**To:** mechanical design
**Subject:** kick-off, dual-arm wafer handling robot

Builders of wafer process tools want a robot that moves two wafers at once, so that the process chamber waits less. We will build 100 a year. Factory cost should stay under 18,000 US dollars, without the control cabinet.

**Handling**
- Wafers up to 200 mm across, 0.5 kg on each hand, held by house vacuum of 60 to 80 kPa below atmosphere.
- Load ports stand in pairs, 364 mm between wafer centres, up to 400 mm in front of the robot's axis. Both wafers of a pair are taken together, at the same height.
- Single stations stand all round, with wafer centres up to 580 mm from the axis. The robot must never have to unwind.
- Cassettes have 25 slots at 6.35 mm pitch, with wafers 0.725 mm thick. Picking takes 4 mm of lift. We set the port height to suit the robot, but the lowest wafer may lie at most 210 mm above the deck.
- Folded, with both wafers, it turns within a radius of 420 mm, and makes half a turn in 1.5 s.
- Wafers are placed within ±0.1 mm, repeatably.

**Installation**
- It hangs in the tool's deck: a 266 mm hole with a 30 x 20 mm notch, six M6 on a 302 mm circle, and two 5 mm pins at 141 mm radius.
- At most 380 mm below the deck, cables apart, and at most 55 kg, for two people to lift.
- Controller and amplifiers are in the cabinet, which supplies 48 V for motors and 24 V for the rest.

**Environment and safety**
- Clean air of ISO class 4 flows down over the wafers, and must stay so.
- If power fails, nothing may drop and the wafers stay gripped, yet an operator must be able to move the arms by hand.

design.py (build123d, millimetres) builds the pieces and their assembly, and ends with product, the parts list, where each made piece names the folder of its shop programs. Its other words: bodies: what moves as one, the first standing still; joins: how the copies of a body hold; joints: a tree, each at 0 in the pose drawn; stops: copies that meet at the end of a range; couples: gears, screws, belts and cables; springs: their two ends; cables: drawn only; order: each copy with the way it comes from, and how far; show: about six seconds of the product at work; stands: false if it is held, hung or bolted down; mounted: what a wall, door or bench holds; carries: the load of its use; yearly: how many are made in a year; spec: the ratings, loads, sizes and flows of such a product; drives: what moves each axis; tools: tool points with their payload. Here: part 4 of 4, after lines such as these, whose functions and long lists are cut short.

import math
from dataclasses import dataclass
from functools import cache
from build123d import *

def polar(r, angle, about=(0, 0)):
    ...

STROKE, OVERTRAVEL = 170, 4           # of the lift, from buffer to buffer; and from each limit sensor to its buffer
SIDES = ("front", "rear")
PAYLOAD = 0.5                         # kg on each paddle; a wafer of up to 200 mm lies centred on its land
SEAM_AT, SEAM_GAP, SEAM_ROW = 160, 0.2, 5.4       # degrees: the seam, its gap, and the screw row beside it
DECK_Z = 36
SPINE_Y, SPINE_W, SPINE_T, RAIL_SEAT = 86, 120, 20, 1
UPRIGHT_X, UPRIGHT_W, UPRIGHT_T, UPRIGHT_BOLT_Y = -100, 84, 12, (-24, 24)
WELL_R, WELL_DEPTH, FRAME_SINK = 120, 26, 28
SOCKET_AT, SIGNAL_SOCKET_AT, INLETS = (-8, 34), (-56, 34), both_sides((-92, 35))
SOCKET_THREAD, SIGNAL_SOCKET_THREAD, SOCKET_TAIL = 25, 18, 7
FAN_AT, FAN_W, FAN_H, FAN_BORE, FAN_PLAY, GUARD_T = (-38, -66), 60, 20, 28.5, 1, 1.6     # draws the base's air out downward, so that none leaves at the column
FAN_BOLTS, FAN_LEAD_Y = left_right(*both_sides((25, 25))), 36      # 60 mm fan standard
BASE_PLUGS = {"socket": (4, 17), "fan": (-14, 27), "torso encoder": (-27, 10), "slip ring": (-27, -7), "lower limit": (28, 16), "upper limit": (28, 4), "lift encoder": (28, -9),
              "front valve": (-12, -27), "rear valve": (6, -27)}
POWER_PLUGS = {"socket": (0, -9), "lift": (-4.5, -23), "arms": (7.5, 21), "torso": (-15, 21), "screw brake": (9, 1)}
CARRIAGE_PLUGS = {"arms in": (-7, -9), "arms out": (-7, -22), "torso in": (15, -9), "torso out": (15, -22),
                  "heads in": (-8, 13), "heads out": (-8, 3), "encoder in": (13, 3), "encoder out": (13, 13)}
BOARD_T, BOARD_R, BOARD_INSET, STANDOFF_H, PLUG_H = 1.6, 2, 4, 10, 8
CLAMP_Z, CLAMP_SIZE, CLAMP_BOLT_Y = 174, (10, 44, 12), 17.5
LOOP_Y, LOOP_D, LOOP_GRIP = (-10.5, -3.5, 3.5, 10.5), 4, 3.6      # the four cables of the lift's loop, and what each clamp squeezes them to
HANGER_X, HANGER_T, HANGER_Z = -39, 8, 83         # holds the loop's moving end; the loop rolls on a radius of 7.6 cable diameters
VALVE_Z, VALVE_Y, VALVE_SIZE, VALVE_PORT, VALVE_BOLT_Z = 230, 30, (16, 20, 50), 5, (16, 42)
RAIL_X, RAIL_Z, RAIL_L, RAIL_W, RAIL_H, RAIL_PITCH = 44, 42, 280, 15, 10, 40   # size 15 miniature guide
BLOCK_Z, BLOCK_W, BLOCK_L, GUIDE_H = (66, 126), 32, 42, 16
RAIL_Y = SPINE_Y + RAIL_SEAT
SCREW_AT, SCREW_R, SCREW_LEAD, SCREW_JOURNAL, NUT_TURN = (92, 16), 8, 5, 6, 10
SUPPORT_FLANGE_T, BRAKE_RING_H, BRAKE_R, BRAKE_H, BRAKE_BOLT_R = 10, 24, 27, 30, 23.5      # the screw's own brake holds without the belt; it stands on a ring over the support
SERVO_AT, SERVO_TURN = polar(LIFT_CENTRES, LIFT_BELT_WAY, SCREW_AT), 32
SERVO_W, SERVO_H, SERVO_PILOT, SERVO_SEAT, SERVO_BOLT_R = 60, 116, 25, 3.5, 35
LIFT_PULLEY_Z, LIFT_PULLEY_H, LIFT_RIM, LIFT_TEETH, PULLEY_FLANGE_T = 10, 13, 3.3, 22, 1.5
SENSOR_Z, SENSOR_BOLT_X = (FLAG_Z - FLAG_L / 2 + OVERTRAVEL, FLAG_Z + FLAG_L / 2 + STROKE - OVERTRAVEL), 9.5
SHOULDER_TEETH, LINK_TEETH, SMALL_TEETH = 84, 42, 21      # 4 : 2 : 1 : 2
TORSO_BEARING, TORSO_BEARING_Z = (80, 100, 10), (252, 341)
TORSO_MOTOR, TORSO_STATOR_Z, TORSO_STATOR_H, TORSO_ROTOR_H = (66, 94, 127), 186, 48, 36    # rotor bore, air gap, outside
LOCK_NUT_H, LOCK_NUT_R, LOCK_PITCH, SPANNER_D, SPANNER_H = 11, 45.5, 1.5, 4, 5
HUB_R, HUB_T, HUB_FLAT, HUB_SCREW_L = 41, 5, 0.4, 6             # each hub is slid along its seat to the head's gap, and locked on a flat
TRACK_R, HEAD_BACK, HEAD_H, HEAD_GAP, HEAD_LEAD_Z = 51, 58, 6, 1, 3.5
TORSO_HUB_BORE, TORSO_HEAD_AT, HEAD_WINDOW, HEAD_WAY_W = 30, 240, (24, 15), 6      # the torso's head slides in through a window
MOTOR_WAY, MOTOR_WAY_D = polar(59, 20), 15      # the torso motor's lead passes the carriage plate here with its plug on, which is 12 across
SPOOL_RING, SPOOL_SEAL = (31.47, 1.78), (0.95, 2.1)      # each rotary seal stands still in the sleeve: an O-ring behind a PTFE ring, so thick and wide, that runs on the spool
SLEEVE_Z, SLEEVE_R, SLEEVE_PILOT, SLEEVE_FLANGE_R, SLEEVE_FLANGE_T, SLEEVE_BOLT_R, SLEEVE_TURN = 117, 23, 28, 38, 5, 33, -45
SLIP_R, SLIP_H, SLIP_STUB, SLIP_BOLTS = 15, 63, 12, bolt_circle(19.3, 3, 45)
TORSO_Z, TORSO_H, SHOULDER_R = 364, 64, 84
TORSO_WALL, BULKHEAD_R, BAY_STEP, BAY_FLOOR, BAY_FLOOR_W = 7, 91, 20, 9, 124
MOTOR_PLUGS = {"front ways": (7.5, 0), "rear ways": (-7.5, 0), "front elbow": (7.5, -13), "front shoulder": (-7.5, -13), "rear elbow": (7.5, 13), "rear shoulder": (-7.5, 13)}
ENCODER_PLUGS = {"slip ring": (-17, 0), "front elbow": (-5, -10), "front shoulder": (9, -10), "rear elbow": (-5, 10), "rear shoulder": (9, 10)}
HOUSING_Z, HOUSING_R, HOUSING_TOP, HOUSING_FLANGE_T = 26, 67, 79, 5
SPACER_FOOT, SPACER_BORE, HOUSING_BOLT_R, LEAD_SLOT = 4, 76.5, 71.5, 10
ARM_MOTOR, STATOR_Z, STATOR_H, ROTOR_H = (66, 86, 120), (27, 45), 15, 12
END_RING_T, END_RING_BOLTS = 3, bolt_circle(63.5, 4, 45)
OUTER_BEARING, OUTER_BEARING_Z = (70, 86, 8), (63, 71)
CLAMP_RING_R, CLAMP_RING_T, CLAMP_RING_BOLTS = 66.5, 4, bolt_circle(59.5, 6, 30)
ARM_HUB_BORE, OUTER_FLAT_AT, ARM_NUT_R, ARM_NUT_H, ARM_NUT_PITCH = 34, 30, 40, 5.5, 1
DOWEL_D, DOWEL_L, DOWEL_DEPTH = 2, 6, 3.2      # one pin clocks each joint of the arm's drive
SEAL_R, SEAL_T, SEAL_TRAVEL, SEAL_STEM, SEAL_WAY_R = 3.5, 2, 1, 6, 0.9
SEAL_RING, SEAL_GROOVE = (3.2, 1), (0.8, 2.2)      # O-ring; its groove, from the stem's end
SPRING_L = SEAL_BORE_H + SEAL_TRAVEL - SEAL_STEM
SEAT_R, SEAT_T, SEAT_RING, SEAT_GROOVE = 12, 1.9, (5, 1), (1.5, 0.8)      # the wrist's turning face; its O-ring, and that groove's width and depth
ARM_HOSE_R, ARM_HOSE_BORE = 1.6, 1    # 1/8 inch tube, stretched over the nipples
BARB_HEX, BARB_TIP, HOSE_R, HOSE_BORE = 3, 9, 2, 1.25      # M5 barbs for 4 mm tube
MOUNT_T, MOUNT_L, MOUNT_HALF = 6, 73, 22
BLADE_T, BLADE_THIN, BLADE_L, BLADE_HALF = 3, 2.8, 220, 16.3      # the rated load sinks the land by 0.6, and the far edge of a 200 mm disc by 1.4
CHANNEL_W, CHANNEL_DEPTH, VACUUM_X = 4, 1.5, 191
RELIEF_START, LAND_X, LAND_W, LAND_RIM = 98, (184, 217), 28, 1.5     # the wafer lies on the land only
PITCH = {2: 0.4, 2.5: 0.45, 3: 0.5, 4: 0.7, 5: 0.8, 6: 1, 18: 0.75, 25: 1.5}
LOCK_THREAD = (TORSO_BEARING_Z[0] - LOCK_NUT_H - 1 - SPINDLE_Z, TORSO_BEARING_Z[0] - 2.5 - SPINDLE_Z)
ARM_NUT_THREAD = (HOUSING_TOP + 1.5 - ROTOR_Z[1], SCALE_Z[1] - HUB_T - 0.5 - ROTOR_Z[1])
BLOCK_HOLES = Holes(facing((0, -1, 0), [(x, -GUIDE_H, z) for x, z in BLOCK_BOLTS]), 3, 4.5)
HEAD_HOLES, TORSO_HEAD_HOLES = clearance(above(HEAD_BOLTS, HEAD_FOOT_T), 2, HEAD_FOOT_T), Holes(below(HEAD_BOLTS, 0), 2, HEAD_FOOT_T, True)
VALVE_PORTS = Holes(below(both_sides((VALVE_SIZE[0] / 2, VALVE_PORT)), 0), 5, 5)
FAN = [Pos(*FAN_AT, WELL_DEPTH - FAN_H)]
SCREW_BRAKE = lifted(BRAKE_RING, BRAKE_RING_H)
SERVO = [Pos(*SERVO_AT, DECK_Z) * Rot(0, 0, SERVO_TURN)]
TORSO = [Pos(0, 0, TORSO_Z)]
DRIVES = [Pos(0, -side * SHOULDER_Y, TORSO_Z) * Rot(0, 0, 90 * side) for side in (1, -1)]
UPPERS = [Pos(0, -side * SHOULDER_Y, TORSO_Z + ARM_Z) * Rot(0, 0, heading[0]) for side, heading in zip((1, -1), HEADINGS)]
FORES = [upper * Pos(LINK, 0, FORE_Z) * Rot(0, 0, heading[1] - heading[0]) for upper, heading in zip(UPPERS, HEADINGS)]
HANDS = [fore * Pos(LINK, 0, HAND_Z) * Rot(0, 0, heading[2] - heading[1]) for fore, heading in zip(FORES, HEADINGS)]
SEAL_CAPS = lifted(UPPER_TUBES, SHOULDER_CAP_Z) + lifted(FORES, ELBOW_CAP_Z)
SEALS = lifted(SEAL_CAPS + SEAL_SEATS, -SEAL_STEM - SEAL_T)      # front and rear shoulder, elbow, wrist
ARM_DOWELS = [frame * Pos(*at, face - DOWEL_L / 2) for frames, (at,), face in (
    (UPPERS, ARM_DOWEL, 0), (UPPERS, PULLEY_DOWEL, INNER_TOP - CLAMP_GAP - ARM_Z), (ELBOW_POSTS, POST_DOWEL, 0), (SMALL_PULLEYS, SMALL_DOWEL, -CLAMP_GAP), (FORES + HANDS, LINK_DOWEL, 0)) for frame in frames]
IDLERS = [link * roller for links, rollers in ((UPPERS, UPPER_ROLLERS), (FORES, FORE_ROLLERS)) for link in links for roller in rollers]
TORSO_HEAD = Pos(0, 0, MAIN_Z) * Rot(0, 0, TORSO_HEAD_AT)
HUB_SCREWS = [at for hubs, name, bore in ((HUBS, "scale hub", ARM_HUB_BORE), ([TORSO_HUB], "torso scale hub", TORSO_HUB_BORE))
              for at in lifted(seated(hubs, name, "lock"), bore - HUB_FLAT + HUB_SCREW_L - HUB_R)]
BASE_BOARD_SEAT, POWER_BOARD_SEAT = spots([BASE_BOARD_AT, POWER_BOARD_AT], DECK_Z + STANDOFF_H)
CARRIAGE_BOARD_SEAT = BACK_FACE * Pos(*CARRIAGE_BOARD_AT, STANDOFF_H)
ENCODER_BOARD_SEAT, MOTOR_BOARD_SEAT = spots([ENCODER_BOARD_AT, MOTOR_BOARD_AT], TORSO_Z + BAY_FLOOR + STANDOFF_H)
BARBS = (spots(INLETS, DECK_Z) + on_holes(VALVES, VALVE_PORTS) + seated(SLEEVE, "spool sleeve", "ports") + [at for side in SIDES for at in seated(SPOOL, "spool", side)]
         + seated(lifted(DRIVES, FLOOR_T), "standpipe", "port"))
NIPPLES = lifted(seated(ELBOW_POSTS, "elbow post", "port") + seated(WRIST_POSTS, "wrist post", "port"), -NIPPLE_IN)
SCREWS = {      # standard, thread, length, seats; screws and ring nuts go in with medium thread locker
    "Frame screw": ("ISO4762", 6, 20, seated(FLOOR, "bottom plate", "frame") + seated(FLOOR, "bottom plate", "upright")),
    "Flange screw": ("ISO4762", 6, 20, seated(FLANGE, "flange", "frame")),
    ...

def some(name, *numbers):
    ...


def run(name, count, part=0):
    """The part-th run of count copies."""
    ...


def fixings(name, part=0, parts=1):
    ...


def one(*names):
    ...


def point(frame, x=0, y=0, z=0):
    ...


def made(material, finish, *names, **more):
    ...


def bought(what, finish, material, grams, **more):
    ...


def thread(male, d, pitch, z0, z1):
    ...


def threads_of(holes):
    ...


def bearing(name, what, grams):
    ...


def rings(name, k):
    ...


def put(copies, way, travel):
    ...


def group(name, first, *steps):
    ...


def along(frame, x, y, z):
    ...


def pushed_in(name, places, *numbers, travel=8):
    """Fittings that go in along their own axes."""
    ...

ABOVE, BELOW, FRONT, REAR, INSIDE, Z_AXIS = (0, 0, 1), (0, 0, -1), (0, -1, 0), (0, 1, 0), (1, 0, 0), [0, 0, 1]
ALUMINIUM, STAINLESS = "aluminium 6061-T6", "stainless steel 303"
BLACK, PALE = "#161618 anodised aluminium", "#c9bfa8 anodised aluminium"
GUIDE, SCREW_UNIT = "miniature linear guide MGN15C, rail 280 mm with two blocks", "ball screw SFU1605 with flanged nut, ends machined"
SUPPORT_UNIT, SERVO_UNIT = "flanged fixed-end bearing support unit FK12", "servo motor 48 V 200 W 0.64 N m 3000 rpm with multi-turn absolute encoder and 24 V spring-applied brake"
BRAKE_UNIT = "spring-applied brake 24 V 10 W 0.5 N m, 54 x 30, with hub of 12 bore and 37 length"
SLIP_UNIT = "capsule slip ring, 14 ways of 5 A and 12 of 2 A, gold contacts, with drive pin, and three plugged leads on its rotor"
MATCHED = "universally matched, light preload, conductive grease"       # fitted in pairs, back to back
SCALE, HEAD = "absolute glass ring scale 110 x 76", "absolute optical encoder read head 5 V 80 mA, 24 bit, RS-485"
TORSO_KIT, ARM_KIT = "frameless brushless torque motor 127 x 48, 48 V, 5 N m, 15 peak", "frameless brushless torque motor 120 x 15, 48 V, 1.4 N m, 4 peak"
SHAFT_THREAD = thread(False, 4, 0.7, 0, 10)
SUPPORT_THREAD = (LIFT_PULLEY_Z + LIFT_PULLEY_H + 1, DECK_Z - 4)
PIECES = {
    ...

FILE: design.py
    **made(ALUMINIUM, "aluminium", "Spine", "Upright", "Frame post", "Screw pulley", "Servo pulley", "Carriage back", "Carriage plate", "Loop hanger", "Brake ring",
           "Spool sleeve", "Standpipe", "Motor housing", "Stator spacer", "End ring", "Clamp ring", "Inner spindle",
           "Shoulder pulley", "Small pulley", "Link pulley", "Link pulley flange", "Idler roller"),
    **made(STAINLESS, "stainless steel", "Torso bearing spacer", "Torso inner spacer", "Inner bearing spacer", "Spindle inner spacer", "Link bearing spacer", "Link inner spacer"),
    **made(STAINLESS, "stainless steel", "Torso spindle", threads=[thread(True, TORSO_BEARING[0], LOCK_PITCH, *LOCK_THREAD)]),
    **made(STAINLESS, "stainless steel", "Torso lock nut", threads=[thread(False, TORSO_BEARING[0], LOCK_PITCH, 0, LOCK_NUT_H)]),
    **made(STAINLESS, "stainless steel", "Outer spindle", threads=[thread(True, OUTER_BEARING[0], ARM_NUT_PITCH, *ARM_NUT_THREAD)]),
    **made(ALUMINIUM, "aluminium", "Shoulder lock nut", threads=[thread(False, OUTER_BEARING[0], ARM_NUT_PITCH, 0, ARM_NUT_H)]),
    **made(STAINLESS, "stainless steel", "Spool", "Elbow post", "Wrist post", "Wrist washer", "Idler arm", "Seal cap", "Seal seat"),
    **made("stainless steel 420", "stainless steel", "Scale hub", "Torso scale hub"),
    **made("stainless steel 304", "stainless steel", "Seal spring", "Upper arm tube", "Forearm tube"),
    **made("stainless steel 304", "brushed stainless steel", "Base cover", "Seam strip", "Home flag", "Pulley flange"),
    **made("aluminium 5052-H32", BLACK, "Belt lid"),
    **made("aluminium 5052-H32", "#d3cbb8 anodised aluminium", "Channel strip"),
    **made("acetal (POM)", "white plastic", "Cable clamp"),
    **made("PTFE", "#33322f plastic", "Seal face"),      # the grade is a carbon-filled one, which conducts
    **made("FR4", "green", "Base board", "Power board", "Carriage board", "Encoder board", "Motor board"),
    **{name: {"bought": f"{standard} M{m}x{length}", "finish": "blackened steel" if "lid" in name or name in ("Seam screw", "Elbow post screw", "Blade screw") else "stainless steel"}
       for name, (standard, m, length, _) in SCREWS.items()},
    "Hub screw": {"bought": f"ISO4026 M3x{HUB_SCREW_L}", "finish": "stainless steel"},
    "Spine dowel": {"bought": "ISO2338 5x16"}, "Torso dowel": {"bought": "ISO2338 4x12"}, "Blade dowel": {"bought": "ISO2338 3x6"}, "Arm dowel": {"bought": f"ISO2338 {DOWEL_D}x{DOWEL_L}"},
    "Standpipe O-ring": {"bought": "ORING 10x1.5"},
    **{name: {"bought": f"ORING {bore}x{cord}"} for name, (bore, cord) in (("Spool O-ring", SPOOL_RING), ("Seal O-ring", SEAL_RING), ("Seat O-ring", SEAT_RING))},
    "Spool seal": bought("rotary cap seal ring of graphite-filled PTFE, for a 30 shaft and a groove 34.9 x 2.2", "#33322f plastic", "PTFE", 0.4, flexible=True),      # it is folded into its groove
    **{f"Idler {ring}": {"bought": "BEARING 688"} for ring in ("inner", "outer")},
    **bearing("Torso bearing", f"angular contact ball bearing 71816, 80 x 100 x 10, {MATCHED}", 150),
    **bearing("Spool bearing", "thin-section ball bearing 6806 ZZ, 30 x 42 x 7", 25),
    **bearing("Shoulder bearing", f"thin-section angular contact ball bearing 70 x 86 x 8, {MATCHED}", 85),
    **bearing("Spindle bearing", f"angular contact ball bearing 71808, 40 x 52 x 7, {MATCHED}", 32),
    **bearing("Link bearing", f"angular contact ball bearing 71803, 17 x 26 x 5, {MATCHED}", 8),
    "Socket": bought("M27 panel socket, 26 poles of 8 A, M25 x 1.5, with lead and plug", "nickel", "brass C360", 60, threads=[thread(True, SOCKET_THREAD, PITCH[SOCKET_THREAD], 0, -SOCKET_TAIL)]),
    "Signal socket": bought("M16 panel socket, 24 poles of 1 A, M18 x 0.75, with lead and plug", "nickel", "brass C360", 22,
                            threads=[thread(True, SIGNAL_SOCKET_THREAD, PITCH[SIGNAL_SOCKET_THREAD], 0, -SOCKET_TAIL)]),
    "Fan": bought("axial fan 60 x 60 x 20, 24 V 2 W, 10 l/s, with tacho output", "black plastic", "PBT-GF30", 50),
    "Fan guard": bought("wire finger guard for a 60 mm fan", "nickel", "mild steel S235", 12),
    "Hose clip": bought("P-clip for 4 mm tube", "white plastic", "PA6", 0.3),
    "Vacuum inlet": bought("push-in fitting M5 for 4 mm tube", "nickel", "brass C360", 5, threads=[thread(True, 5, 0.8, 0, -3.5)]),
    "Barb": bought("barb fitting M5 for 4 x 2.5 tube, with sealing ring", "nickel", "brass C360", 1.5, threads=[thread(True, 5, 0.8, 0, -3.5)]),
    "Nipple": bought("hose nipple 2.16 x 10 for 1/8 inch tube", "stainless steel", "stainless steel 304", 0.15),
    "Vacuum valve": bought("3/2 vacuum solenoid valve 24 V 1 W, normally open, with check valve and vacuum switch, M5 ports", "light grey plastic", "PBT-GF30", 45, threads=threads_of(VALVE_PORTS)),
    "Standoff": bought("hexagon standoff M3 x 10, male-female", "nickel", "brass C360", 2, threads=[thread(True, 3, 0.5, 0, -5), thread(False, 3, 0.5, STANDOFF_H, STANDOFF_H - 6)]),
    "Home sensor": bought("slotted photo sensor 24 V 15 mA, 5 mm gap", "black plastic", "PBT-GF30", 4),
    "Buffer": bought("polyurethane buffer 16 x 8, 90 Shore A, with M4 stud", "black rubber", "TPU", 4, threads=[thread(True, 4, 0.7, 0, -6)]),
    "Rail": bought(GUIDE, "steel", "stainless steel 420", 295),
    "Guide block": bought(GUIDE, "steel", "stainless steel 420", 59, threads=threads_of(BLOCK_HOLES)),
    "Screw support": bought(SUPPORT_UNIT, "blackened steel", "steel C45", 210),
    "Screw support sleeve": bought(SUPPORT_UNIT, "steel", "bearing steel 100Cr6", 90, threads=[thread(False, 2 * SCREW_JOURNAL, 1, *(z - DECK_Z for z in SUPPORT_THREAD))]),
    "Screw brake": bought(BRAKE_UNIT, "blackened steel", "steel C45", 360),
    "Screw brake rotor": bought(BRAKE_UNIT, "steel", "steel C45", 70),
    "Ball screw": bought(SCREW_UNIT, "steel", "bearing steel 100Cr6", 447, threads=[SHAFT_THREAD, thread(True, 2 * SCREW_JOURNAL, 1, *(z - LIFT_PULLEY_Z for z in SUPPORT_THREAD))]),
    "Ball nut": bought(SCREW_UNIT, "steel", "bearing steel 100Cr6", 190),
    "Lift servo": bought(SERVO_UNIT, "dark grey paint", "aluminium A380", 1050),
    "Lift servo shaft": bought(SERVO_UNIT, "steel", "steel C45", 300, threads=[SHAFT_THREAD]),
    "Washer": {"bought": "ISO7089 M4", "finish": "stainless steel"}, "Ball nut washer": {"bought": "ISO7089 M5", "finish": "stainless steel"},
    "Carriage nut": {"bought": "ISO4032 M5", "finish": "stainless steel"},
    "Lift belt": bought("toothed belt HTD 300-5M-9", "black rubber", "TPU", 11),
    "Upper arm belt": bought("toothed belt HTD 465-3M-6, corded polyurethane", "black rubber", "TPU", 7),
    "Forearm belt": bought("toothed belt HTD 369-3M-6, corded polyurethane", "black rubber", "TPU", 6),
    "Torso stator": bought(TORSO_KIT, "copper", "electrical steel M270-35A", 1650),
    "Torso rotor": bought(TORSO_KIT, "dark steel", "mild steel S235", 820),
    "Arm stator": bought(ARM_KIT, "copper", "electrical steel M270-35A", 480),
    "Arm rotor": bought(ARM_KIT, "dark steel", "mild steel S235", 205),
    **{name: bought(SCALE, "clear", "glass", 25) for name in ("Torso scale", "Arm scale")},
    "Read head": bought(HEAD, "dark grey plastic", "zinc", 6),
    "Torso read head": bought(f"{HEAD}, tapped foot", "dark grey plastic", "zinc", 6, threads=threads_of(TORSO_HEAD_HOLES)),
    "Slip ring": bought(SLIP_UNIT, "black plastic", "PBT-GF30", 70),
    "Slip ring rotor": bought(SLIP_UNIT, "gold", "PBT-GF30", 40),
    "Torso hose": bought("polyurethane hose 4 x 2.5", "blue plastic", "TPU", 3, tube=2 * HOSE_R),
    "Upper arm hose": bought("polyurethane hose 3.2 x 2", "blue plastic", "TPU", 0.2, tube=2 * ARM_HOSE_R),
    "Forearm hose": bought("polyurethane hose 3.2 x 2", "blue plastic", "TPU", 0.2, tube=2 * ARM_HOSE_R),
}

BODIES = {
    "base": one("Bottom plate"),
    "ball screw": one("Ball screw", "Screw support sleeve", "Screw brake rotor", "Screw pulley", "Pulley flange", "Shaft end screw"),
    "servo rotor": ["Lift servo shaft-1", "Servo pulley-1", "Pulley flange-2", "Shaft end screw-2"],
    "carriage": [*one("Carriage back", "Carriage plate", "Carriage board", "Home flag", "Ball nut", "Main ring", "Main ring cap", "Torso bearing spacer", "Torso stator", "Torso read head",
                      "Spool sleeve", "Spool bearing outer", "Slip ring", "Loop hanger"),
                 "Cable clamp-2", *fixings("Cable clamp screw", 1, 2), *run("Guide block", 4), *run("Ball nut washer", 4), *run("Carriage nut", 4), *run("Torso bearing outer", 2), *run("Read head screw", 2, 4),
                 *run("Spool O-ring", 3), *run("Spool seal", 3), *some("Barb", 7, 8), *run("Standoff", 4, 2), *run("Board screw", 4, 2),
                 *(c for name in ("Block", "Flag", "Hanger", "Carriage", "Ball nut", "Main ring", "Main cap", "Sleeve", "Slip ring") for c in fixings(f"{name} screw"))],
    "torso": [*one("Torso", "Torso lid", "Torso dowel", "Encoder board", "Motor board", "Torso spindle", "Torso inner spacer", "Torso lock nut", "Torso rotor", "Torso scale", "Torso scale hub",
                   "Spool", "Spool bearing inner", "Slip ring rotor"),
              *(c for name in ("Torso bearing inner", "Torso hose", "Hose clip", "Standpipe", "Standpipe O-ring", "Shoulder spacer", "Motor housing", "Stator spacer", "End ring", "Clamp ring",
                               "Seal spring") for c in run(name, 2)),
              *(c for name in ("Arm stator", "Shoulder bearing outer", "Read head") for c in run(name, 4)),
              "Hub screw-5", *run("Barb", 4, 2), *run("Standoff", 20)[12:], *run("Board screw", 20)[12:], *run("Read head screw", 8),
              *(c for name in ("Spool", "Torso", "Torso lid", "Standpipe", "Hose clip", "Housing", "End ring", "Clamp ring") for c in fixings(f"{name} screw"))],
}
JOINS = [      # dowels are m6 pins in H7 holes; glue on a round metal seat is retaining compound
    ["Seam strip-1", "Base cover-1", "weld"], *([dowel, "Spine-1", "press"] for dowel in run("Spine dowel", 4)), ["Torso dowel-1", "Torso spindle-1", "press"],
    ["Spool bearing inner-1", "Spool-1", "press"],
    ["Torso stator-1", "Main ring-1", "glue"], ["Torso rotor-1", "Torso spindle-1", "glue"], ["Torso scale-1", "Torso scale hub-1", "glue"],
]
JOINTS = [
    {"name": "lift", "type": "slide", "on": "base", "moves": "carriage", "at": [0, RAIL_Y - RAIL_H, sum(BLOCK_Z) / 2], "axis": Z_AXIS, "range": [0, STROKE]},
    {"name": "ball screw", "type": "hinge", "on": "base", "moves": "ball screw", "at": [*SCREW_AT, DECK_Z], "axis": Z_AXIS},
    {"name": "servo rotor", "type": "hinge", "on": "base", "moves": "servo rotor", "at": [*SERVO_AT, DECK_Z], "axis": Z_AXIS},
    {"name": "torso", "type": "hinge", "on": "carriage", "moves": "torso", "at": [0, 0, TORSO_Z], "axis": Z_AXIS},
]
COUPLES = [
    {"follows": "ball screw", "drive": "lift", "ratio": -360 / SCREW_LEAD, "between": one("Ball screw", "Ball nut"), "unit": True},
    {"follows": "servo rotor", "drive": "ball screw", "between": one("Servo pulley", "Screw pulley"), "belt": "Lift belt-1"},
]
# The lift's 0.64 N m (1.9 peak) on a 5 mm lead give 720 N (2100 peak); the elbows have half their motors' torque, at twice the speed.
AXES = [
    {"joint": "lift", "by": one("Lift servo", "Lift servo shaft"), "rated": 700, "peak": 2000, "speed": 200, "brake": True},
    {"joint": "torso", "by": one("Torso stator", "Torso rotor"), "rated": 5, "peak": 15, "speed": 180},
]
ORDER = [
    {"put": one("Bottom plate")},
    put(one("Socket", "Signal socket", "Fan") + run("Vacuum inlet", 2), BELOW, 35), put("Fan guard-1", BELOW, 10), put(fixings("Fan screw"), BELOW, 40),
    put(run("Barb", 2) + run("Buffer", 2) + run("Standoff", 8), ABOVE, 10),
    group("spine", "Spine-1", put(run("Spine dowel", 2), BELOW, 12), put(run("Spine dowel", 2, 1), ABOVE, 12), put(run("Rail", 2) + run("Home sensor", 2), FRONT, 10),
          put(fixings("Rail screw") + fixings("Sensor screw"), FRONT, 20), put(run("Guide block", 2), ABOVE, 290), put(run("Guide block", 2, 1), ABOVE, 230)),
    put("@spine", ABOVE, 20),
    group("carriage back", "Carriage back-1", put("Home flag-1", REAR, 10), put(fixings("Flag screw"), REAR, 10)),
    put("@carriage back", ABOVE, 305), put(fixings("Block screw"), FRONT, 25),
    put(one("Base board", "Power board"), ABOVE, 10), put(run("Board screw", 8), ABOVE, 10),
    put(run("Standoff", 4, 2), FRONT, 10), put("Carriage board-1", FRONT, 10), put(run("Board screw", 4, 2), FRONT, 10),
    group("upright", "Upright-1", put(run("Vacuum valve", 2) + one("Cable clamp"), INSIDE, 10), put(fixings("Valve screw") + fixings("Cable clamp screw", 0, 2), INSIDE, 25), put(some("Barb", 3, 4, 5, 6), BELOW, 8)),
    put("@upright", ABOVE, 20), put(run("Frame post", 2), ABOVE, 20), put(fixings("Frame screw"), BELOW, 50),
    put(one("Screw support", "Screw support sleeve"), ABOVE, 20), put("Brake ring-1", ABOVE, 25), put(fixings("Support screw"), ABOVE, 45),
    put(one("Screw brake", "Screw brake rotor"), ABOVE, 45), put(fixings("Brake screw"), ABOVE, 50),
    put(one("Ball screw", "Ball nut"), ABOVE, 95), put(one("Lift servo", "Lift servo shaft"), ABOVE, 30), put(run("Washer", 4), ABOVE, 130), put(fixings("Servo screw"), ABOVE, 130),
    put(one("Screw pulley", "Servo pulley"), BELOW, 30), put("Lift belt-1", BELOW, 25), put(run("Pulley flange", 2), BELOW, 20), put(fixings("Shaft end screw"), BELOW, 25),
    put("Belt lid-1", BELOW, 10), put(fixings("Belt lid screw"), BELOW, 15),
    group("spool", "Spool-1", put(some("Barb", 9, 10), ABOVE, 8), put(rings("Spool bearing", 1), BELOW, 50)),
    group("carriage plate", "Carriage plate-1", put("Loop hanger-1", BELOW, 10), put(fixings("Hanger screw"), ABOVE, 25)),
    # Each PTFE ring is folded to a kidney shape, opened out in its groove, and sized with a plug
    group("sleeve", "Spool sleeve-1", *(put(f"Spool O-ring-{k}", ABOVE, 45) for k in (3, 2, 1)), {"put": run("Spool seal", 3), "in_place": "opened"}, *pushed_in("Barb", BARBS, 7, 8)),
    group("torso scale", "Torso scale hub-1", put("Torso scale-1", BELOW, 5)),

    group("torso drive", "Main ring-1", put(rings("Torso bearing", 1), ABOVE, 110), put(one("Torso bearing spacer", "Torso inner spacer"), ABOVE, 100), put(rings("Torso bearing", 2), ABOVE, 20),
          put("Main ring cap-1", ABOVE, 10), put(fixings("Main cap screw"), ABOVE, 20), put("Torso spindle-1", ABOVE, 200), put("Torso dowel-1", ABOVE, 10),
          put("Torso lock nut-1", BELOW, 90), put("Torso rotor-1", BELOW, 70), put("Torso stator-1", BELOW, 70), put("@torso scale", BELOW, 20),
          put("@spool", BELOW, 25), put(fixings("Spool screw"), BELOW, 20),
          # The stator's lead goes through the plate first, plug and all
          put("@carriage plate", BELOW, 70), put(fixings("Main ring screw"), BELOW, 25),
          put("Torso read head-1", along(TORSO_HEAD, 1, 0, 0), 35), put(run("Read head screw", 2, 4), BELOW, 20), *pushed_in("Hub screw", HUB_SCREWS, 5, travel=50),
          put("@sleeve", BELOW, 55), put(fixings("Sleeve screw"), BELOW, 20), put("Cable clamp-2", INSIDE, 10), put(fixings("Cable clamp screw", 1, 2), INSIDE, 25),
          # The rotor's three leads go up the spool first, with their plugs on, the widest ahead
          put(one("Slip ring", "Slip ring rotor"), BELOW, 20), put(fixings("Slip ring screw"), BELOW, 15)),
    put("@torso drive", ABOVE, 300), put(fixings("Carriage screw"), ABOVE, 25), put(run("Ball nut washer", 4), ABOVE, 15), put(fixings("Ball nut screw"), ABOVE, 35),
    *({"put": run("Carriage nut", 2, k), "path": [[0, 0, -10], [*polar(80, NUT_TURN + way), 0]]} for k, way in enumerate((45, -45))),
    group("cover", "Base cover-1", put("Seam strip-1", polar(-1, SEAM_AT) + (0,), 10), put(fixings("Seam screw"), polar(1, SEAM_AT - SEAM_ROW) + (0,), 8)),
    put("@cover", ABOVE, 345),
    group("flange", "Flange-1", put(some("Buffer", 3, 4), BELOW, 20)), put("@flange", ABOVE, 45), put(fixings("Flange screw"), ABOVE, 40),
    put("Torso-1", ABOVE, 15), put(fixings("Torso screw"), ABOVE, 75),
    put(run("Standoff", 20)[12:], ABOVE, 65), put(one("Encoder board", "Motor board"), ABOVE, 55), put(run("Board screw", 20)[12:], ABOVE, 55),
]
ARM_ORDER, SPRINGS = [], []

for k, side in enumerate(SIDES):
    n = k + 1
    upper, spindle, fore, hand = (f"{side} {link}" for link in ("upper arm", "inner spindle", "forearm", "hand"))
    shoulder, elbow, wrist = (f"{side} {joint}" for joint in ("shoulder", "elbow", "wrist"))
    own = lambda *names: [f"{name}-{n}" for name in names]
    second = lambda *names: [f"{name}-{n + 2}" for name in names]
    third = lambda *names: [f"{name}-{n + 4}" for name in names]
    screwed = lambda *names: [c for name in names for c in fixings(f"{name} screw", k, 2)]
    lower, higher = (lambda name: f"{name}-{2 * k + 1}"), (lambda name: f"{name}-{2 * k + 2}")
    pinned = [*own("Outer spindle", "Inner spindle", "Elbow post", "Elbow post", "Link pulley"), *second("Link pulley")]
    pins = some("Arm dowel", *range(n, len(ARM_DOWELS) + 1, 2))
    rollers = {n: (f"{upper} idler", upper), 2 * n + 1: (f"{fore} left idler", fore), 2 * n + 2: (f"{fore} right idler", fore)}
    seal = lambda j: [put(f"Seal spring-{j}", ABOVE, 35), group(f"plunger {j}", f"Seal face-{j}", put(f"Seal O-ring-{j}", BELOW, 5)), put(f"@plunger {j}", ABOVE, 25)]
    idler = lambda j: [group(f"idler {j}", f"Idler arm-{j}", put(rings("Idler", j), ABOVE, 10), put(f"Idler roller-{j}", ABOVE, 10)),
                       put(f"@idler {j}", ABOVE, 25), put(f"Washer-{j + 4}", ABOVE, 20), put(f"Idler screw-{j}", ABOVE, 25)]
    pulley = lambda j: [group(f"link pulley {j}", f"Link pulley-{j}", put(f"Link pulley flange-{j}", BELOW, 5), put(fixings("Link flange screw", j - 1, 4), BELOW, 10)),
                        put(f"@link pulley {j}", ABOVE, 30)]
    bearings = lambda j: [put(rings("Link bearing", 2 * j - 1), ABOVE, 25), put([f"Link bearing spacer-{j}", f"Link inner spacer-{j}"], ABOVE, 20), put(rings("Link bearing", 2 * j), ABOVE, 20)]
    # With its read head in place, each hub is slid along the spindle until a feeler closes the gap, and is locked there
    encoder = lambda j, way: [put(f"Read head-{j}", way, 15), put(run("Read head screw", 2, j - 1), way, 15), group(f"scale {j}", f"Scale hub-{j}", put(f"Arm scale-{j}", way, 5)),
                              put(f"@scale {j}", way, 15), *pushed_in("Hub screw", HUB_SCREWS, j, travel=40)]
    BODIES[upper] = [*own("Upper arm", "Upper arm lid", "Upper arm tip cover", "Outer spindle", "Shoulder lock nut", "Inner bearing spacer", "Upper arm belt", "Upper arm tube", "Upper arm hose",
                          "Elbow post", "Small pulley", "Seal cap", "Link inner spacer", "Nipple"), *map(higher, ("Arm rotor", "Arm scale", "Scale hub", "Hub screw")), pins[0], *pins[2:4],
                     *run("Shoulder bearing inner", 2, k), *run("Spindle bearing outer", 2, k), *run("Link bearing inner", 2, k), *second("Seal spring"),
                     *screwed("Upper arm", "Elbow post", "Upper lid", "Upper lid top", "Small pulley")]
    BODIES[spindle] = [*own("Inner spindle", "Spindle inner spacer", "Shoulder pulley"), *map(lower, ("Arm rotor", "Arm scale", "Scale hub", "Hub screw")), pins[1],
                       *run("Spindle bearing inner", 2, k), *screwed("Shoulder pulley")]
    BODIES[fore] = [*own("Forearm", "Forearm lid", "Forearm tip cover", "Link pulley", "Link pulley flange", "Link bearing spacer", "Forearm belt", "Forearm tube", "Forearm hose", "Wrist post", "Wrist washer"),
                    *second("Seal cap", "Link inner spacer", "Nipple"), pins[4], *run("Link bearing outer", 2, k), *run("Link bearing inner", 2, k + 2),
                    *third("Seal spring"), *fixings("Link flange screw", k, 4), *screwed("Forearm", "Wrist post", "Wrist washer", "Forearm lid", "Forearm lid top")]
    BODIES[hand] = [*own("Blade", "Blade mount", "Channel strip", "Wrist cap", "Seal seat", "Seat O-ring"), *second("Link pulley", "Link pulley flange", "Link bearing spacer"), pins[5],
                    *run("Link bearing outer", 2, k + 2), *run("Blade dowel", 2, k), *fixings("Link flange screw", k + 2, 4), *screwed("Mount", "Blade")]
    JOINS += [[higher("Arm rotor"), f"Outer spindle-{n}", "glue"], [lower("Arm rotor"), f"Inner spindle-{n}", "glue"], *([copy("Arm scale"), copy("Scale hub"), "glue"] for copy in (lower, higher)),
              [*own("Channel strip", "Blade"), "glue"], [*own("Upper arm tube", "Seal cap"), "glue"], [*own("Forearm tube"), *second("Seal cap"), "glue"],
              *([copy, f"Motor housing-{n}", "glue"] for copy in run("Arm stator", 2, k) + run("Shoulder bearing outer", 2, k)),
              *([ring, f"Outer spindle-{n}", "glue"] for ring in run("Spindle bearing outer", 2, k)),
              *([ring, f"Link pulley-{j}", "glue"] for j in (n, n + 2) for ring in run("Link bearing outer", 2, j - 1)),
              *([dowel, f"Blade mount-{n}", "press"] for dowel in run("Blade dowel", 2, k)), *([pin, host, "press"] for pin, host in zip(pins, pinned)),
              [*own("Nipple", "Elbow post"), "glue"], [*second("Nipple"), *own("Wrist post"), "glue"],
              # Each hose is stretched over its barbs, or its tube and nipple
              *([f"{pipe} hose-{n}", barb, "press"] for pipe, barbs in (("Torso", some("Barb", n + 8, n + 10)), ("Upper arm", own("Upper arm tube", "Nipple")),
                                                                        ("Forearm", own("Forearm tube") + second("Nipple"))) for barb in barbs)]
    JOINTS += [{"name": name, "type": "hinge", "on": on, "moves": moves, "at": point(frame), "axis": Z_AXIS} for name, on, moves, frame in (
        (shoulder, "torso", upper, UPPERS[k]), (elbow, upper, fore, FORES[k]), (wrist, fore, hand, HANDS[k]), (spindle, upper, spindle, UPPERS[k]),
        *((roller, link, roller, IDLERS[j - 1]) for j, (roller, link) in rollers.items()))]
    COUPLES += [{"follows": spindle, "drive": elbow, "between": own("Shoulder pulley", "Link pulley"), "belt": f"Upper arm belt-{n}", "ratio": LINK_TEETH / SHOULDER_TEETH},
                {"follows": wrist, "drive": elbow, "between": [f"Link pulley-{n + 2}", f"Small pulley-{n}"], "belt": f"Forearm belt-{n}", "ratio": -SMALL_TEETH / LINK_TEETH}]
    for j, (roller, link) in rollers.items():
        BODIES[link] += [f"Idler arm-{j}", f"Idler inner-{j}", f"Idler screw-{j}", f"Washer-{j + 4}"]
        BODIES[roller] = [f"Idler roller-{j}", f"Idler outer-{j}"]
        JOINS += [[f"Idler inner-{j}", f"Idler arm-{j}", "glue"], [f"Idler outer-{j}", f"Idler roller-{j}", "glue"]]
        drive, wheel, belt = (elbow, *own("Link pulley", "Upper arm belt")) if link == upper else (wrist, *second("Link pulley"), *own("Forearm belt"))
        # No belt is crossed: each idler runs on its belt's back, and so turns the other way
        COUPLES.append({"follows": roller, "drive": drive, "between": [f"Idler roller-{j}", wheel], "belt": belt, "crossed": True})
    for j, joint, link in ((n, shoulder, "torso"), (n + 2, elbow, upper), (n + 4, wrist, fore)):      # each plunger stays against its turning face
        plunger, at = f"{joint} seal", SEALS[j - 1]
        BODIES[plunger] = [f"Seal face-{j}", f"Seal O-ring-{j}"]
        JOINTS.append({"name": plunger, "type": "slide", "on": link, "moves": plunger, "at": point(at), "axis": Z_AXIS, "range": [-SEAL_TRAVEL, 0]})
        SPRINGS.append({"copy": f"Seal spring-{j}", "from": [link, point(at, z=-SPRING_L)], "to": [plunger, point(at)]})
    AXES += [{"joint": shoulder, "by": [higher("Arm stator"), higher("Arm rotor")], "rated": 1.4, "peak": 4, "speed": 240},
             {"joint": elbow, "by": [lower("Arm stator"), lower("Arm rotor")], "rated": 0.7, "peak": 2, "speed": 480, "with": shoulder}]
    ORDER += [
        group(f"{side} standpipe", f"Standpipe-{n}", put(own("Standpipe O-ring"), BELOW, 5), *pushed_in("Barb", BARBS, n + 10)),
        put(f"@{side} standpipe", ABOVE, 70), put(own("Hose clip"), ABOVE, 65), put(screwed("Standpipe", "Hose clip"), ABOVE, 70),
        # The hose goes on the spool's barb on the bench and comes up the spindle with it; only its other end is fitted here
        {"put": own("Torso hose"), "in_place": "threaded"}, put(own("Shoulder spacer"), ABOVE, 60),
        group(f"{side} outer spindle", f"Outer spindle-{n}", put(pins[0], ABOVE, 10), put(higher("Arm rotor"), BELOW, 20), put(rings("Spindle bearing", 2 * k + 1), ABOVE, 50),
              put(own("Inner bearing spacer", "Spindle inner spacer"), ABOVE, 45), put(rings("Spindle bearing", 2 * k + 2), ABOVE, 15)),
        group(f"{side} spindle", f"Inner spindle-{n}", put(pins[1], ABOVE, 10), put(lower("Arm rotor"), ABOVE, 75)),
        group(f"{side} drive", f"Motor housing-{n}", put(rings("Shoulder bearing", 2 * k + 1), ABOVE, 25), put(rings("Shoulder bearing", 2 * k + 2), ABOVE, 15),
              put(f"@{side} outer spindle", BELOW, 75), put(own("Shoulder lock nut"), ABOVE, 20), put(own("Clamp ring"), ABOVE, 20), put(screwed("Clamp ring"), ABOVE, 15),
              put(higher("Arm stator"), BELOW, 40), put(own("Stator spacer"), BELOW, 25), put(lower("Arm stator"), BELOW, 25),
              put(f"@{side} spindle", BELOW, 85), put(own("End ring"), BELOW, 20), put(screwed("End ring"), BELOW, 20), *encoder(2 * k + 1, BELOW), *encoder(2 * k + 2, ABOVE)),
        put(f"@{side} drive", ABOVE, 100), put(screwed("Housing"), ABOVE, 45),
    ]
    ARM_ORDER += [
        group(f"{side} elbow post", f"Elbow post-{n}", *pushed_in("Nipple", NIPPLES, n), put(pins[2], BELOW, 10), put(pins[3], ABOVE, 15), *pulley(n),
              put(pins[4], ABOVE, 10), *bearings(n)),
        group(upper, f"Upper arm-{n}", put(f"@{side} elbow post", ABOVE, 25), put(screwed("Elbow post"), BELOW, 15)),
        put(f"@{upper}", ABOVE, 20), put(screwed("Upper arm"), ABOVE, 35), put(own("Shoulder pulley"), ABOVE, 30), put(screwed("Shoulder pulley"), ABOVE, 30),
        {"put": own("Upper arm belt"), "in_place": "wound"}, *idler(n), *seal(n),      # an endless belt, laid slack over both pulleys
        group(f"{side} shoulder cap", f"Seal cap-{n}", put(own("Upper arm tube"), along(SEAL_CAPS[k], 1, 0, 0), 8)), put(f"@{side} shoulder cap", ABOVE, 20),
        {"put": own("Upper arm hose"), "in_place": "threaded"},
        put(own("Upper arm tip cover"), ABOVE, 20), put(screwed("Upper lid"), BELOW, 30),
        group(f"{side} wrist post", f"Wrist post-{n}", *pushed_in("Nipple", NIPPLES, n + 2)),
        group(fore, f"Forearm-{n}", put(f"@{side} wrist post", ABOVE, 25), put(screwed("Wrist post"), ABOVE, 25), *pulley(n + 2), put(pins[5], ABOVE, 10), *bearings(n + 2),
              put(own("Wrist washer"), ABOVE, 10), put(screwed("Wrist washer"), ABOVE, 10)),
        put(f"@{fore}", ABOVE, 15), put(screwed("Forearm"), ABOVE, 30), put(own("Small pulley"), ABOVE, 25), put(screwed("Small pulley"), ABOVE, 25),
        {"put": own("Forearm belt"), "in_place": "wound"}, *idler(2 * n + 1), *idler(2 * n + 2), *seal(n + 2),      # likewise
        group(f"{side} elbow cap", f"Seal cap-{n + 2}", put(own("Forearm tube"), along(SEAL_CAPS[k + 2], 1, 0, 0), 8)), put(f"@{side} elbow cap", ABOVE, 20),
        {"put": own("Forearm hose"), "in_place": "threaded"},
        put(own("Forearm tip cover"), ABOVE, 15), *seal(n + 4),
        put(own("Blade mount"), ABOVE, 10), put(screwed("Mount") + run("Blade dowel", 2, k) + own("Seal seat"), ABOVE, 15), put(own("Seat O-ring"), ABOVE, 5),
        group(f"{side} blade", f"Blade-{n}", put(own("Channel strip"), BELOW, 5)), put(f"@{side} blade", ABOVE, 10), put(own("Wrist cap"), ABOVE, 10), put(screwed("Blade"), BELOW, 15),
        # The lids go on last, when the belts are tensioned and the hand is trimmed to its line
        put(own("Upper arm lid", "Forearm lid"), ABOVE, 15), put(screwed("Upper lid top", "Forearm lid top"), ABOVE, 10), put(screwed("Forearm lid"), BELOW, 30),
    ]
ORDER += [put("Torso lid-1", ABOVE, 35), put(fixings("Torso lid screw"), ABOVE, 15), *ARM_ORDER]      # the torso is closed when both drives are plugged in

# ---------------------------------------------------------------- cables and the base's hoses
LEAD_D, STATOR_LEAD_D, FAN_LEAD_D, LIFT_LEAD_D, SOCKET_LEAD_D, CABLE_BEND = 3, 3.2, 1.3, 5, 6.5, 3      # the last in diameters, for cables that lie still
LOOP_Z, HOSE_LOOP_Z = 77, 100
POWER, SIGNAL, VACUUM = "orange rubber", "grey rubber", "blue plastic"
BOARDS = {"base": (BASE_BOARD_SEAT, BASE_PLUGS), "power": (POWER_BOARD_SEAT, POWER_PLUGS), "carriage": (CARRIAGE_BOARD_SEAT, CARRIAGE_PLUGS),
          "encoder": (ENCODER_BOARD_SEAT, ENCODER_PLUGS), "motor": (MOTOR_BOARD_SEAT, MOTOR_PLUGS)}


def on(body, *stations, frame=Pos()):
    """A cable's stations on one body: place and heading by turns, in that frame."""
    return [[body, point(frame, *place), along(frame, *Vector(way).normalized())] for place, way in zip(stations[::2], stations[1::2])]


def routed(body, d, *corners):
    """Straight from corner to corner, and round each of them."""
    corners = [Vector(corner) for corner in corners]
    ways = [(b - a).normalized() for a, b in zip(corners, corners[1:])]
    stations = [corners[0], ways[0]]
    for corner, before, after in zip(corners[1:], ways, ways[1:]):
        lead = CABLE_BEND * d * math.tan(math.radians(before.get_angle(after) / 2))
        stations += [corner - before * lead, before, corner + after * lead, after]
    return on(body, *stations, corners[-1], ways[-1])


def cable(d, finish, *runs):
    return {"d": d, "finish": finish, "through": [station for stations in runs for station in stations]}


def lead(body, d, finish, *corners):
    return cable(d, finish, routed(body, d, *corners))


def plug(board_name, name, rise, x=0):
    """The corners of a lead that stands so far out of its plug."""
    seat, plugs = BOARDS[board_name]
    return [point(seat * Pos(*plugs[name], BOARD_T), x, 0, z) for z in (0, PLUG_H + rise)]


def into_plug(*which):
    return plug(*which)[::-1]


def hanging(top, foot, z):
    """Down from the base, round a U, and up to the carriage; the U rolls through the whole stroke."""
    way = Vector(foot) - Vector(top)
    return on("base", (*top, z), BELOW, Vector(top) + way / 2 + (0, 0, z - way.length / 2), way) + on("carriage", (*foot, z), ABOVE)


def lift_loop(finish, y, in_base, on_carriage):
    """Up the upright beside its clamp, over, down through the clamp, round the loop and up through the hanger's clamp."""
    fixed, moving, outer = UPRIGHT_X + LOOP_D / 2, HANGER_X + LOOP_D / 2, abs(y) < LOOP_Y[-1]
    beside, top = math.copysign(36 + 5 * outer, y), CLAMP_Z + 20 + 5 * outer
    return cable(LOOP_D, finish, routed("base", LOOP_D, *in_base, (fixed, beside, 140), (fixed, beside, top), (fixed, y, top), (fixed, y, CLAMP_Z - CLAMP_SIZE[2] / 2)),
                 hanging((fixed, y), (moving, y), LOOP_Z), routed("carriage", LOOP_D, (moving, y, HANGER_Z), (moving, y, HANGER_Z + 27), *on_carriage))


def down_to_slip_ring(x, y):
    """From the torso down the spindle and the spool, so far off their axis."""
    return [(x, y, TORSO_Z + 45), (x, y, SLEEVE_Z + SLIP_STUB)]


def on_servo(*corners):
    return [point(SERVO[0], *corner) for corner in corners]


LOOP_FOOT, DECK_LEAD_Z, TORSO_LEAD_R = UPRIGHT_X + LOOP_D / 2, DECK_Z + LEAD_D / 2, HEAD_BACK + 10.5
CABLES = [
    lead("base", SOCKET_LEAD_D, POWER, (*SOCKET_AT, WELL_DEPTH + SOCKET_TAIL), (*SOCKET_AT, 75.6), *into_plug("power", "socket", 20)),
    lead("base", LIFT_LEAD_D, POWER, *plug("power", "lift", 10), *on_servo((14, SERVO_W / 2 + 19, 54), (14, SERVO_W / 2, 54))),
    lead("base", LEAD_D, POWER, *plug("power", "screw brake", 20.4), point(SCREW_BRAKE[0], -BRAKE_R, 0, 6)),
    lift_loop(POWER, LOOP_Y[3], [*plug("power", "arms", 17), (0, 46, 70), (LOOP_FOOT, 44, 74)], [(-14, 22, 102), *into_plug("carriage", "arms in", 12)]),
    lift_loop(POWER, LOOP_Y[2], [*plug("power", "torso", 11), (5, 49, 63), (LOOP_FOOT, 50, 63)], [(-10, 22, 108), (30, 21, 109), *into_plug("carriage", "torso in", 13)]),
    lead("carriage", LOOP_D, POWER, *plug("carriage", "arms out", 15), (*polar(SLIP_R, 35), 91)),
    lead("carriage", LOOP_D, POWER, *plug("carriage", "torso out", 14), (63, 12, 108), (*MOTOR_WAY, 142), (*MOTOR_WAY, TORSO_STATOR_Z)),
    lead("base", LOOP_D, SIGNAL, (*SIGNAL_SOCKET_AT, WELL_DEPTH + SOCKET_TAIL), (*SIGNAL_SOCKET_AT, 50), (-25, 20, 40), (-25, -22, 40), (-25, -24, 69), *into_plug("base", "socket", 13)),
    lift_loop(SIGNAL, LOOP_Y[0], [*plug("base", "torso encoder", 13), (LOOP_FOOT, -44, 72)], [(-10, -29, 104), (24, -25, 106), (44, -8, 116), *into_plug("carriage", "encoder in", 12)]),
    lift_loop(SIGNAL, LOOP_Y[1], [*plug("base", "slip ring", 13), (LOOP_FOOT, -52, 70)], [(-9, -22, 104), (19, -19, 105), (33, 0, 122), *into_plug("carriage", "heads in", 10)]),
    lead("carriage", LOOP_D, SIGNAL, *plug("carriage", "heads out", 20), (*polar(SLIP_R, 25), 100)),
    lead("carriage", LEAD_D, SIGNAL, *plug("carriage", "encoder out", 25), (36, -16, 138), (-8, -38, 140), (*polar(TORSO_LEAD_R, TORSO_HEAD_AT), 140),
         *(point(TORSO_HEAD, r, 0, HEAD_LEAD_Z) for r in (TORSO_LEAD_R, HEAD_BACK))),
    lead("base", LEAD_D, SIGNAL, *plug("base", "lift encoder", 20), *on_servo((-SERVO_W / 2 - 12, 0, 75), (-SERVO_W / 2 - 12, 0, SERVO_H - 10), (-SERVO_W / 2, 0, SERVO_H - 10))),
    lead("base", LEAD_D, SIGNAL, *plug("base", "lower limit", 10), (5, -22, 65), (5, -22, DECK_LEAD_Z), (5, SPINE_Y - 4, DECK_LEAD_Z), (5, SPINE_Y - 4, SENSOR_Z[0] - 3.5)),
    lead("base", LEAD_D, SIGNAL, *plug("base", "upper limit", 15), (9.5, -27, 70), (9.5, -27, DECK_LEAD_Z), (9.5, 70, DECK_LEAD_Z), (18, SPINE_Y - 2, DECK_LEAD_Z),
         (18, SPINE_Y - 2, SENSOR_Z[1] - 45), (5, SPINE_Y - 4, SENSOR_Z[1] - 15), (5, SPINE_Y - 4, SENSOR_Z[1] - 3.5)),
    *(lead("base", FAN_LEAD_D, f"{colour} plastic", point(FAN[0], u, FAN_W / 2 - 1, FAN_H), point(FAN[0], u, FAN_LEAD_Y - 1, FAN_H + 15), point(FAN[0], u, FAN_LEAD_Y - 1, 56 + u),
           *into_plug("base", "fan", 6.4 + u, u)) for colour, u in (("red", -2.5), ("yellow", 0), ("black", 2.5))),
    lead("torso", LOOP_D, SIGNAL, *plug("encoder", "slip ring", 16), *down_to_slip_ring(3.5, 0)),
    *(lead("torso", STATOR_LEAD_D, POWER, *plug("motor", f"{side} ways", 20), *down_to_slip_ring(-3, y)) for side, y in zip(SIDES, (-2.5, 2.5))),
]
for k, (side, s) in enumerate(zip(SIDES, (-1, 1))):
    x, top, outlet, barb = UPRIGHT_X + VALVE_SIZE[0] / 2, VALVE_Z + VALVE_SIZE[2], s * (VALVE_Y - VALVE_PORT), BARBS[6 + k]
    low_head, high_head = HOUSING_Z - END_RING_T - HEAD_LEAD_Z, HOUSING_TOP + CLAMP_RING_T + HEAD_LEAD_Z
    in_torso, in_drive = (lambda *corners: [point(TORSO[0], *corner) for corner in corners]), (lambda *corners: [point(DRIVES[k], *corner) for corner in corners])
    CABLES += [
        *(lead("base", LEAD_D, SIGNAL, *plug("base", f"{side} valve", 25 + 12 * k, u), (x + u, -58 - 6 * k, 130 + 8 * k), (x + u, -58 - 6 * k, top + 12 + 6 * k),       # to the coil, and to the vacuum switch
               (x + u, s * VALVE_Y, top + 12 + 6 * k), (x + u, s * VALVE_Y, top)) for u in (-3, 3)),
        cable(2 * HOSE_R, VACUUM, on("base", (*INLETS[1 - k], DECK_Z + BARB_TIP), ABOVE, (*INLETS[1 - k], VALVE_Z - BARB_TIP), ABOVE)),
        cable(2 * HOSE_R, VACUUM, on("base", (x, outlet, VALVE_Z - BARB_TIP), BELOW), hanging((x, outlet), point(barb, z=BARB_TIP + 24)[:2], HOSE_LOOP_Z),
              on("carriage", (0, 0, BARB_TIP + 4), BELOW, (0, 0, BARB_TIP), BELOW, frame=barb)),
        lead("torso", LEAD_D, SIGNAL, *plug("encoder", f"{side} elbow", 11 + 10 * k), *in_torso(*[[(22, 20, 30), (22, -50, 24)], [(6, 74, 45), (5, 82, low_head)]][k]),
             *in_drive((BULKHEAD_R, 5 * s, low_head), (HOUSING_R, 0, low_head), (HEAD_BACK, 0, low_head))),
        lead("torso", LEAD_D, SIGNAL, *plug("encoder", f"{side} shoulder", 26), *in_torso(*[[(25, -55, 54)], [(8, 72, 54)]][k]),
             *in_drive((BULKHEAD_R + 3, 0, 54), (HOUSING_BOLT_R, 0, 54), (HOUSING_BOLT_R, 0, high_head), (HEAD_BACK, 0, high_head))),
    ]
    for j, (axis, z) in enumerate(zip(("elbow", "shoulder"), STATOR_Z)):
        via = [(-26 - 14 * j, 10, 39 + 10 * j), (-8 - 4 * j, 70, z + 3)] if k else [(-5 - 2 * j, -78 + 6 * j, z + 4)]
        CABLES.append(lead("torso", STATOR_LEAD_D, POWER, *plug("motor", f"{side} {axis}", 11 + 10 * j), *in_torso(*via),
                           *in_drive((BULKHEAD_R - 3, -5 * s, z + 3), (HOUSING_R + 3, 0, z + 3), (ARM_MOTOR[2] / 2, 0, z + 3))))


def vacuum_way(k):
    """Stations of one vacuum circuit: its barb on the sleeve, the top of the spool, the three rotary seals, the paddle's hole."""
    return [point(BARBS[6 + k], z=BARB_TIP - 1), point(BARBS[8 + k], z=BARB_TIP - 1), *(point(seal, z=SEAL_STEM / 2) for seal in SEALS[k::2]),
            point(HANDS[k], VACUUM_X, 0, MOUNT_T + BLADE_THIN - 0.5)]


def reach(front, rear):
    """Both hands on their radial lines, each upper arm folded by so many degrees."""
    return {"front shoulder": -front, "front elbow": 2 * front, "rear shoulder": rear, "rear elbow": -2 * rear}


product = {
    "name": "Dual-arm wafer transfer robot",
    "yearly": 100,
    "pieces": PIECES,
    "bodies": BODIES,
    "joins": JOINS,
    "joints": JOINTS,
    "stops": [{"joint": "lift", "at": 0, "between": one("Carriage back", "Buffer")}, {"joint": "lift", "at": STROKE, "between": ["Carriage plate-1", "Buffer-3"]}],
    "couples": COUPLES,
    "springs": SPRINGS,
    "drives": AXES,
    "tools": [{"on": f"Blade-{k + 1}", "at": point(hand, sum(LAND_X) / 2, 0, MOUNT_T + BLADE_T), "payload_kg": PAYLOAD} for k, hand in enumerate(HANDS)],
    # Supply, from the controller's cabinet through the power socket (M27, 26 poles of 8 A) and the signal socket (M16, 24 poles of 1 A), which can't be swapped:
    #   48 V from six servo amplifiers, 25 A peak in all: three phases to each motor, by the power socket and the power board
    #   24 V 1 A from the brake output, likewise; 24 V 1 A, fused on the base board, by the signal socket
    #   5 V 1 A from the base board's converter, for six encoders of 80 mA
    # Lift servo (4 A, 12 A peak, two poles a phase) and its brake (0.3 A): amplifier 1 and brake output, lift power cable.
    # Screw brake (0.4 A): the same brake output, by the power board and its own lead.
    # Torso motor (2.5 A, 7.5 A peak): amplifier 2, torso power cable through the lift's loop, carriage board, stator lead.
    # Shoulder and elbow motors (1.5 A, 4.5 A peak): amplifiers 3 to 6, arm power cable through the loop, carriage board,
    #   twelve 5 A ways of the slip ring, its front and rear plug on the motor board, a stator lead each.
    # All six encoders are absolute, so no axis moves to find its place or its commutation.
    # Lift and torso encoders: an RS-485 pair each to their amplifiers, by their own leads (the torso's by the carriage board and the loop), the base board and the signal socket.
    # Four arm read heads: likewise, by their leads, the encoder board, twelve 2 A ways of the slip ring, the carriage board, the loop and the base board.
    # Two limit sensors of the lift (15 mA), two vacuum switches and the fan's tacho: controller inputs, by their leads and the base board.
    # Two valves (42 mA): the base board's transistors, each with its diode. They are energised only to let go, and their check valves keep the grip if the pump stops.
    # Fan (80 mA): on whenever the 24 V is. It draws three times the 3.3 l/s that the column displaces, so air flows in at the column's gap.
    # Earth: a core in each power cable, two 5 A ways of the slip ring, and the plated holes of the power, carriage and motor boards bond base, carriage and torso.
    #   The power cables' shields end there, the signal cables' on 0 V. Seats and screw faces are bare of anodising; conductive grease and the carbon-filled seals drain the links and paddles.
    # Cores have thin FEP walls: 0.75 mm2 for the lift, 0.5 for the torso, 0.14 for each arm phase, 0.05 for signals. The loop's four cables are
    #   continuous-flex ones with a plug at each end. Plugs of different voltages differ in family or in their number of ways.
    # The stop button is on the cabinet, with two channels (stop category 1). The amplifiers brake all axes along their path in 0.2 s, in which the torso turns 16
    #   degrees and a shoulder 23; on a mains failure their bus capacitors and the motors' own energy do so. Then the 48 V and the brake's 24 V are cut:
    #   the lift's two brakes close, and the torso and arms, at rest, can be moved by hand.
    # If the lift servo's torque stays 0.15 N m short of what the motion asks for, for 20 ms, the belt has torn: the controller cuts the brake output at once.
    # The brake output feeds the lift's two brakes alone, and nothing in the robot switches a phase: torso and arms stay servoed with the lift parked on its brakes.
    #   Amplifiers 2 to 6 each have a dynamic brake of their own: on a trip it first blocks its bridge, and then puts its resistors across its motor, for the peak current.
    "cables": CABLES,
    "order": ORDER,
    "show": [
        {"move": {"lift": 7}, "seconds": 0.15},       # off the buffers, to the lowest slot
        {"move": {"lift": 11}, "seconds": 0.15},      # both paddles pick, within a cassette's 6.35 pitch
        {"move": reach(75, 75), "seconds": 0.65},
        {"move": {"torso": 180, "lift": 163}, "seconds": 1.5},
        {"move": reach(10, 75), "seconds": 0.55},
        {"move": {"lift": 159}, "seconds": 0.15},     # the front paddle sets down
        {"move": reach(75, 10), "seconds": 0.6},
        {"move": {"lift": 155}, "seconds": 0.15},     # then the rear one
        {"move": reach(75, 75), "seconds": 0.55},
        {"move": {"torso": 0, "lift": 7}, "seconds": 1.5},
        {"move": reach(0, 0), "seconds": 0.65},
    ],
    "stands": False,
    "mounted": one("Flange"),
    "carries": [{"on": [blade], "newtons": round(9.81 * PAYLOAD, 1)} for blade in run("Blade", 2)],
    "spec": {
        "grams": 42500,
        "volts": 48,
        "mates": [["Flange-1", "PCD 302"]],
        "flows": [{"of": "air", "bar": 0.8, "bore": 1.5, "in": a, "out": b} for k in range(2) for a, b in zip(vacuum_way(k), vacuum_way(k)[1:])],
    },
}
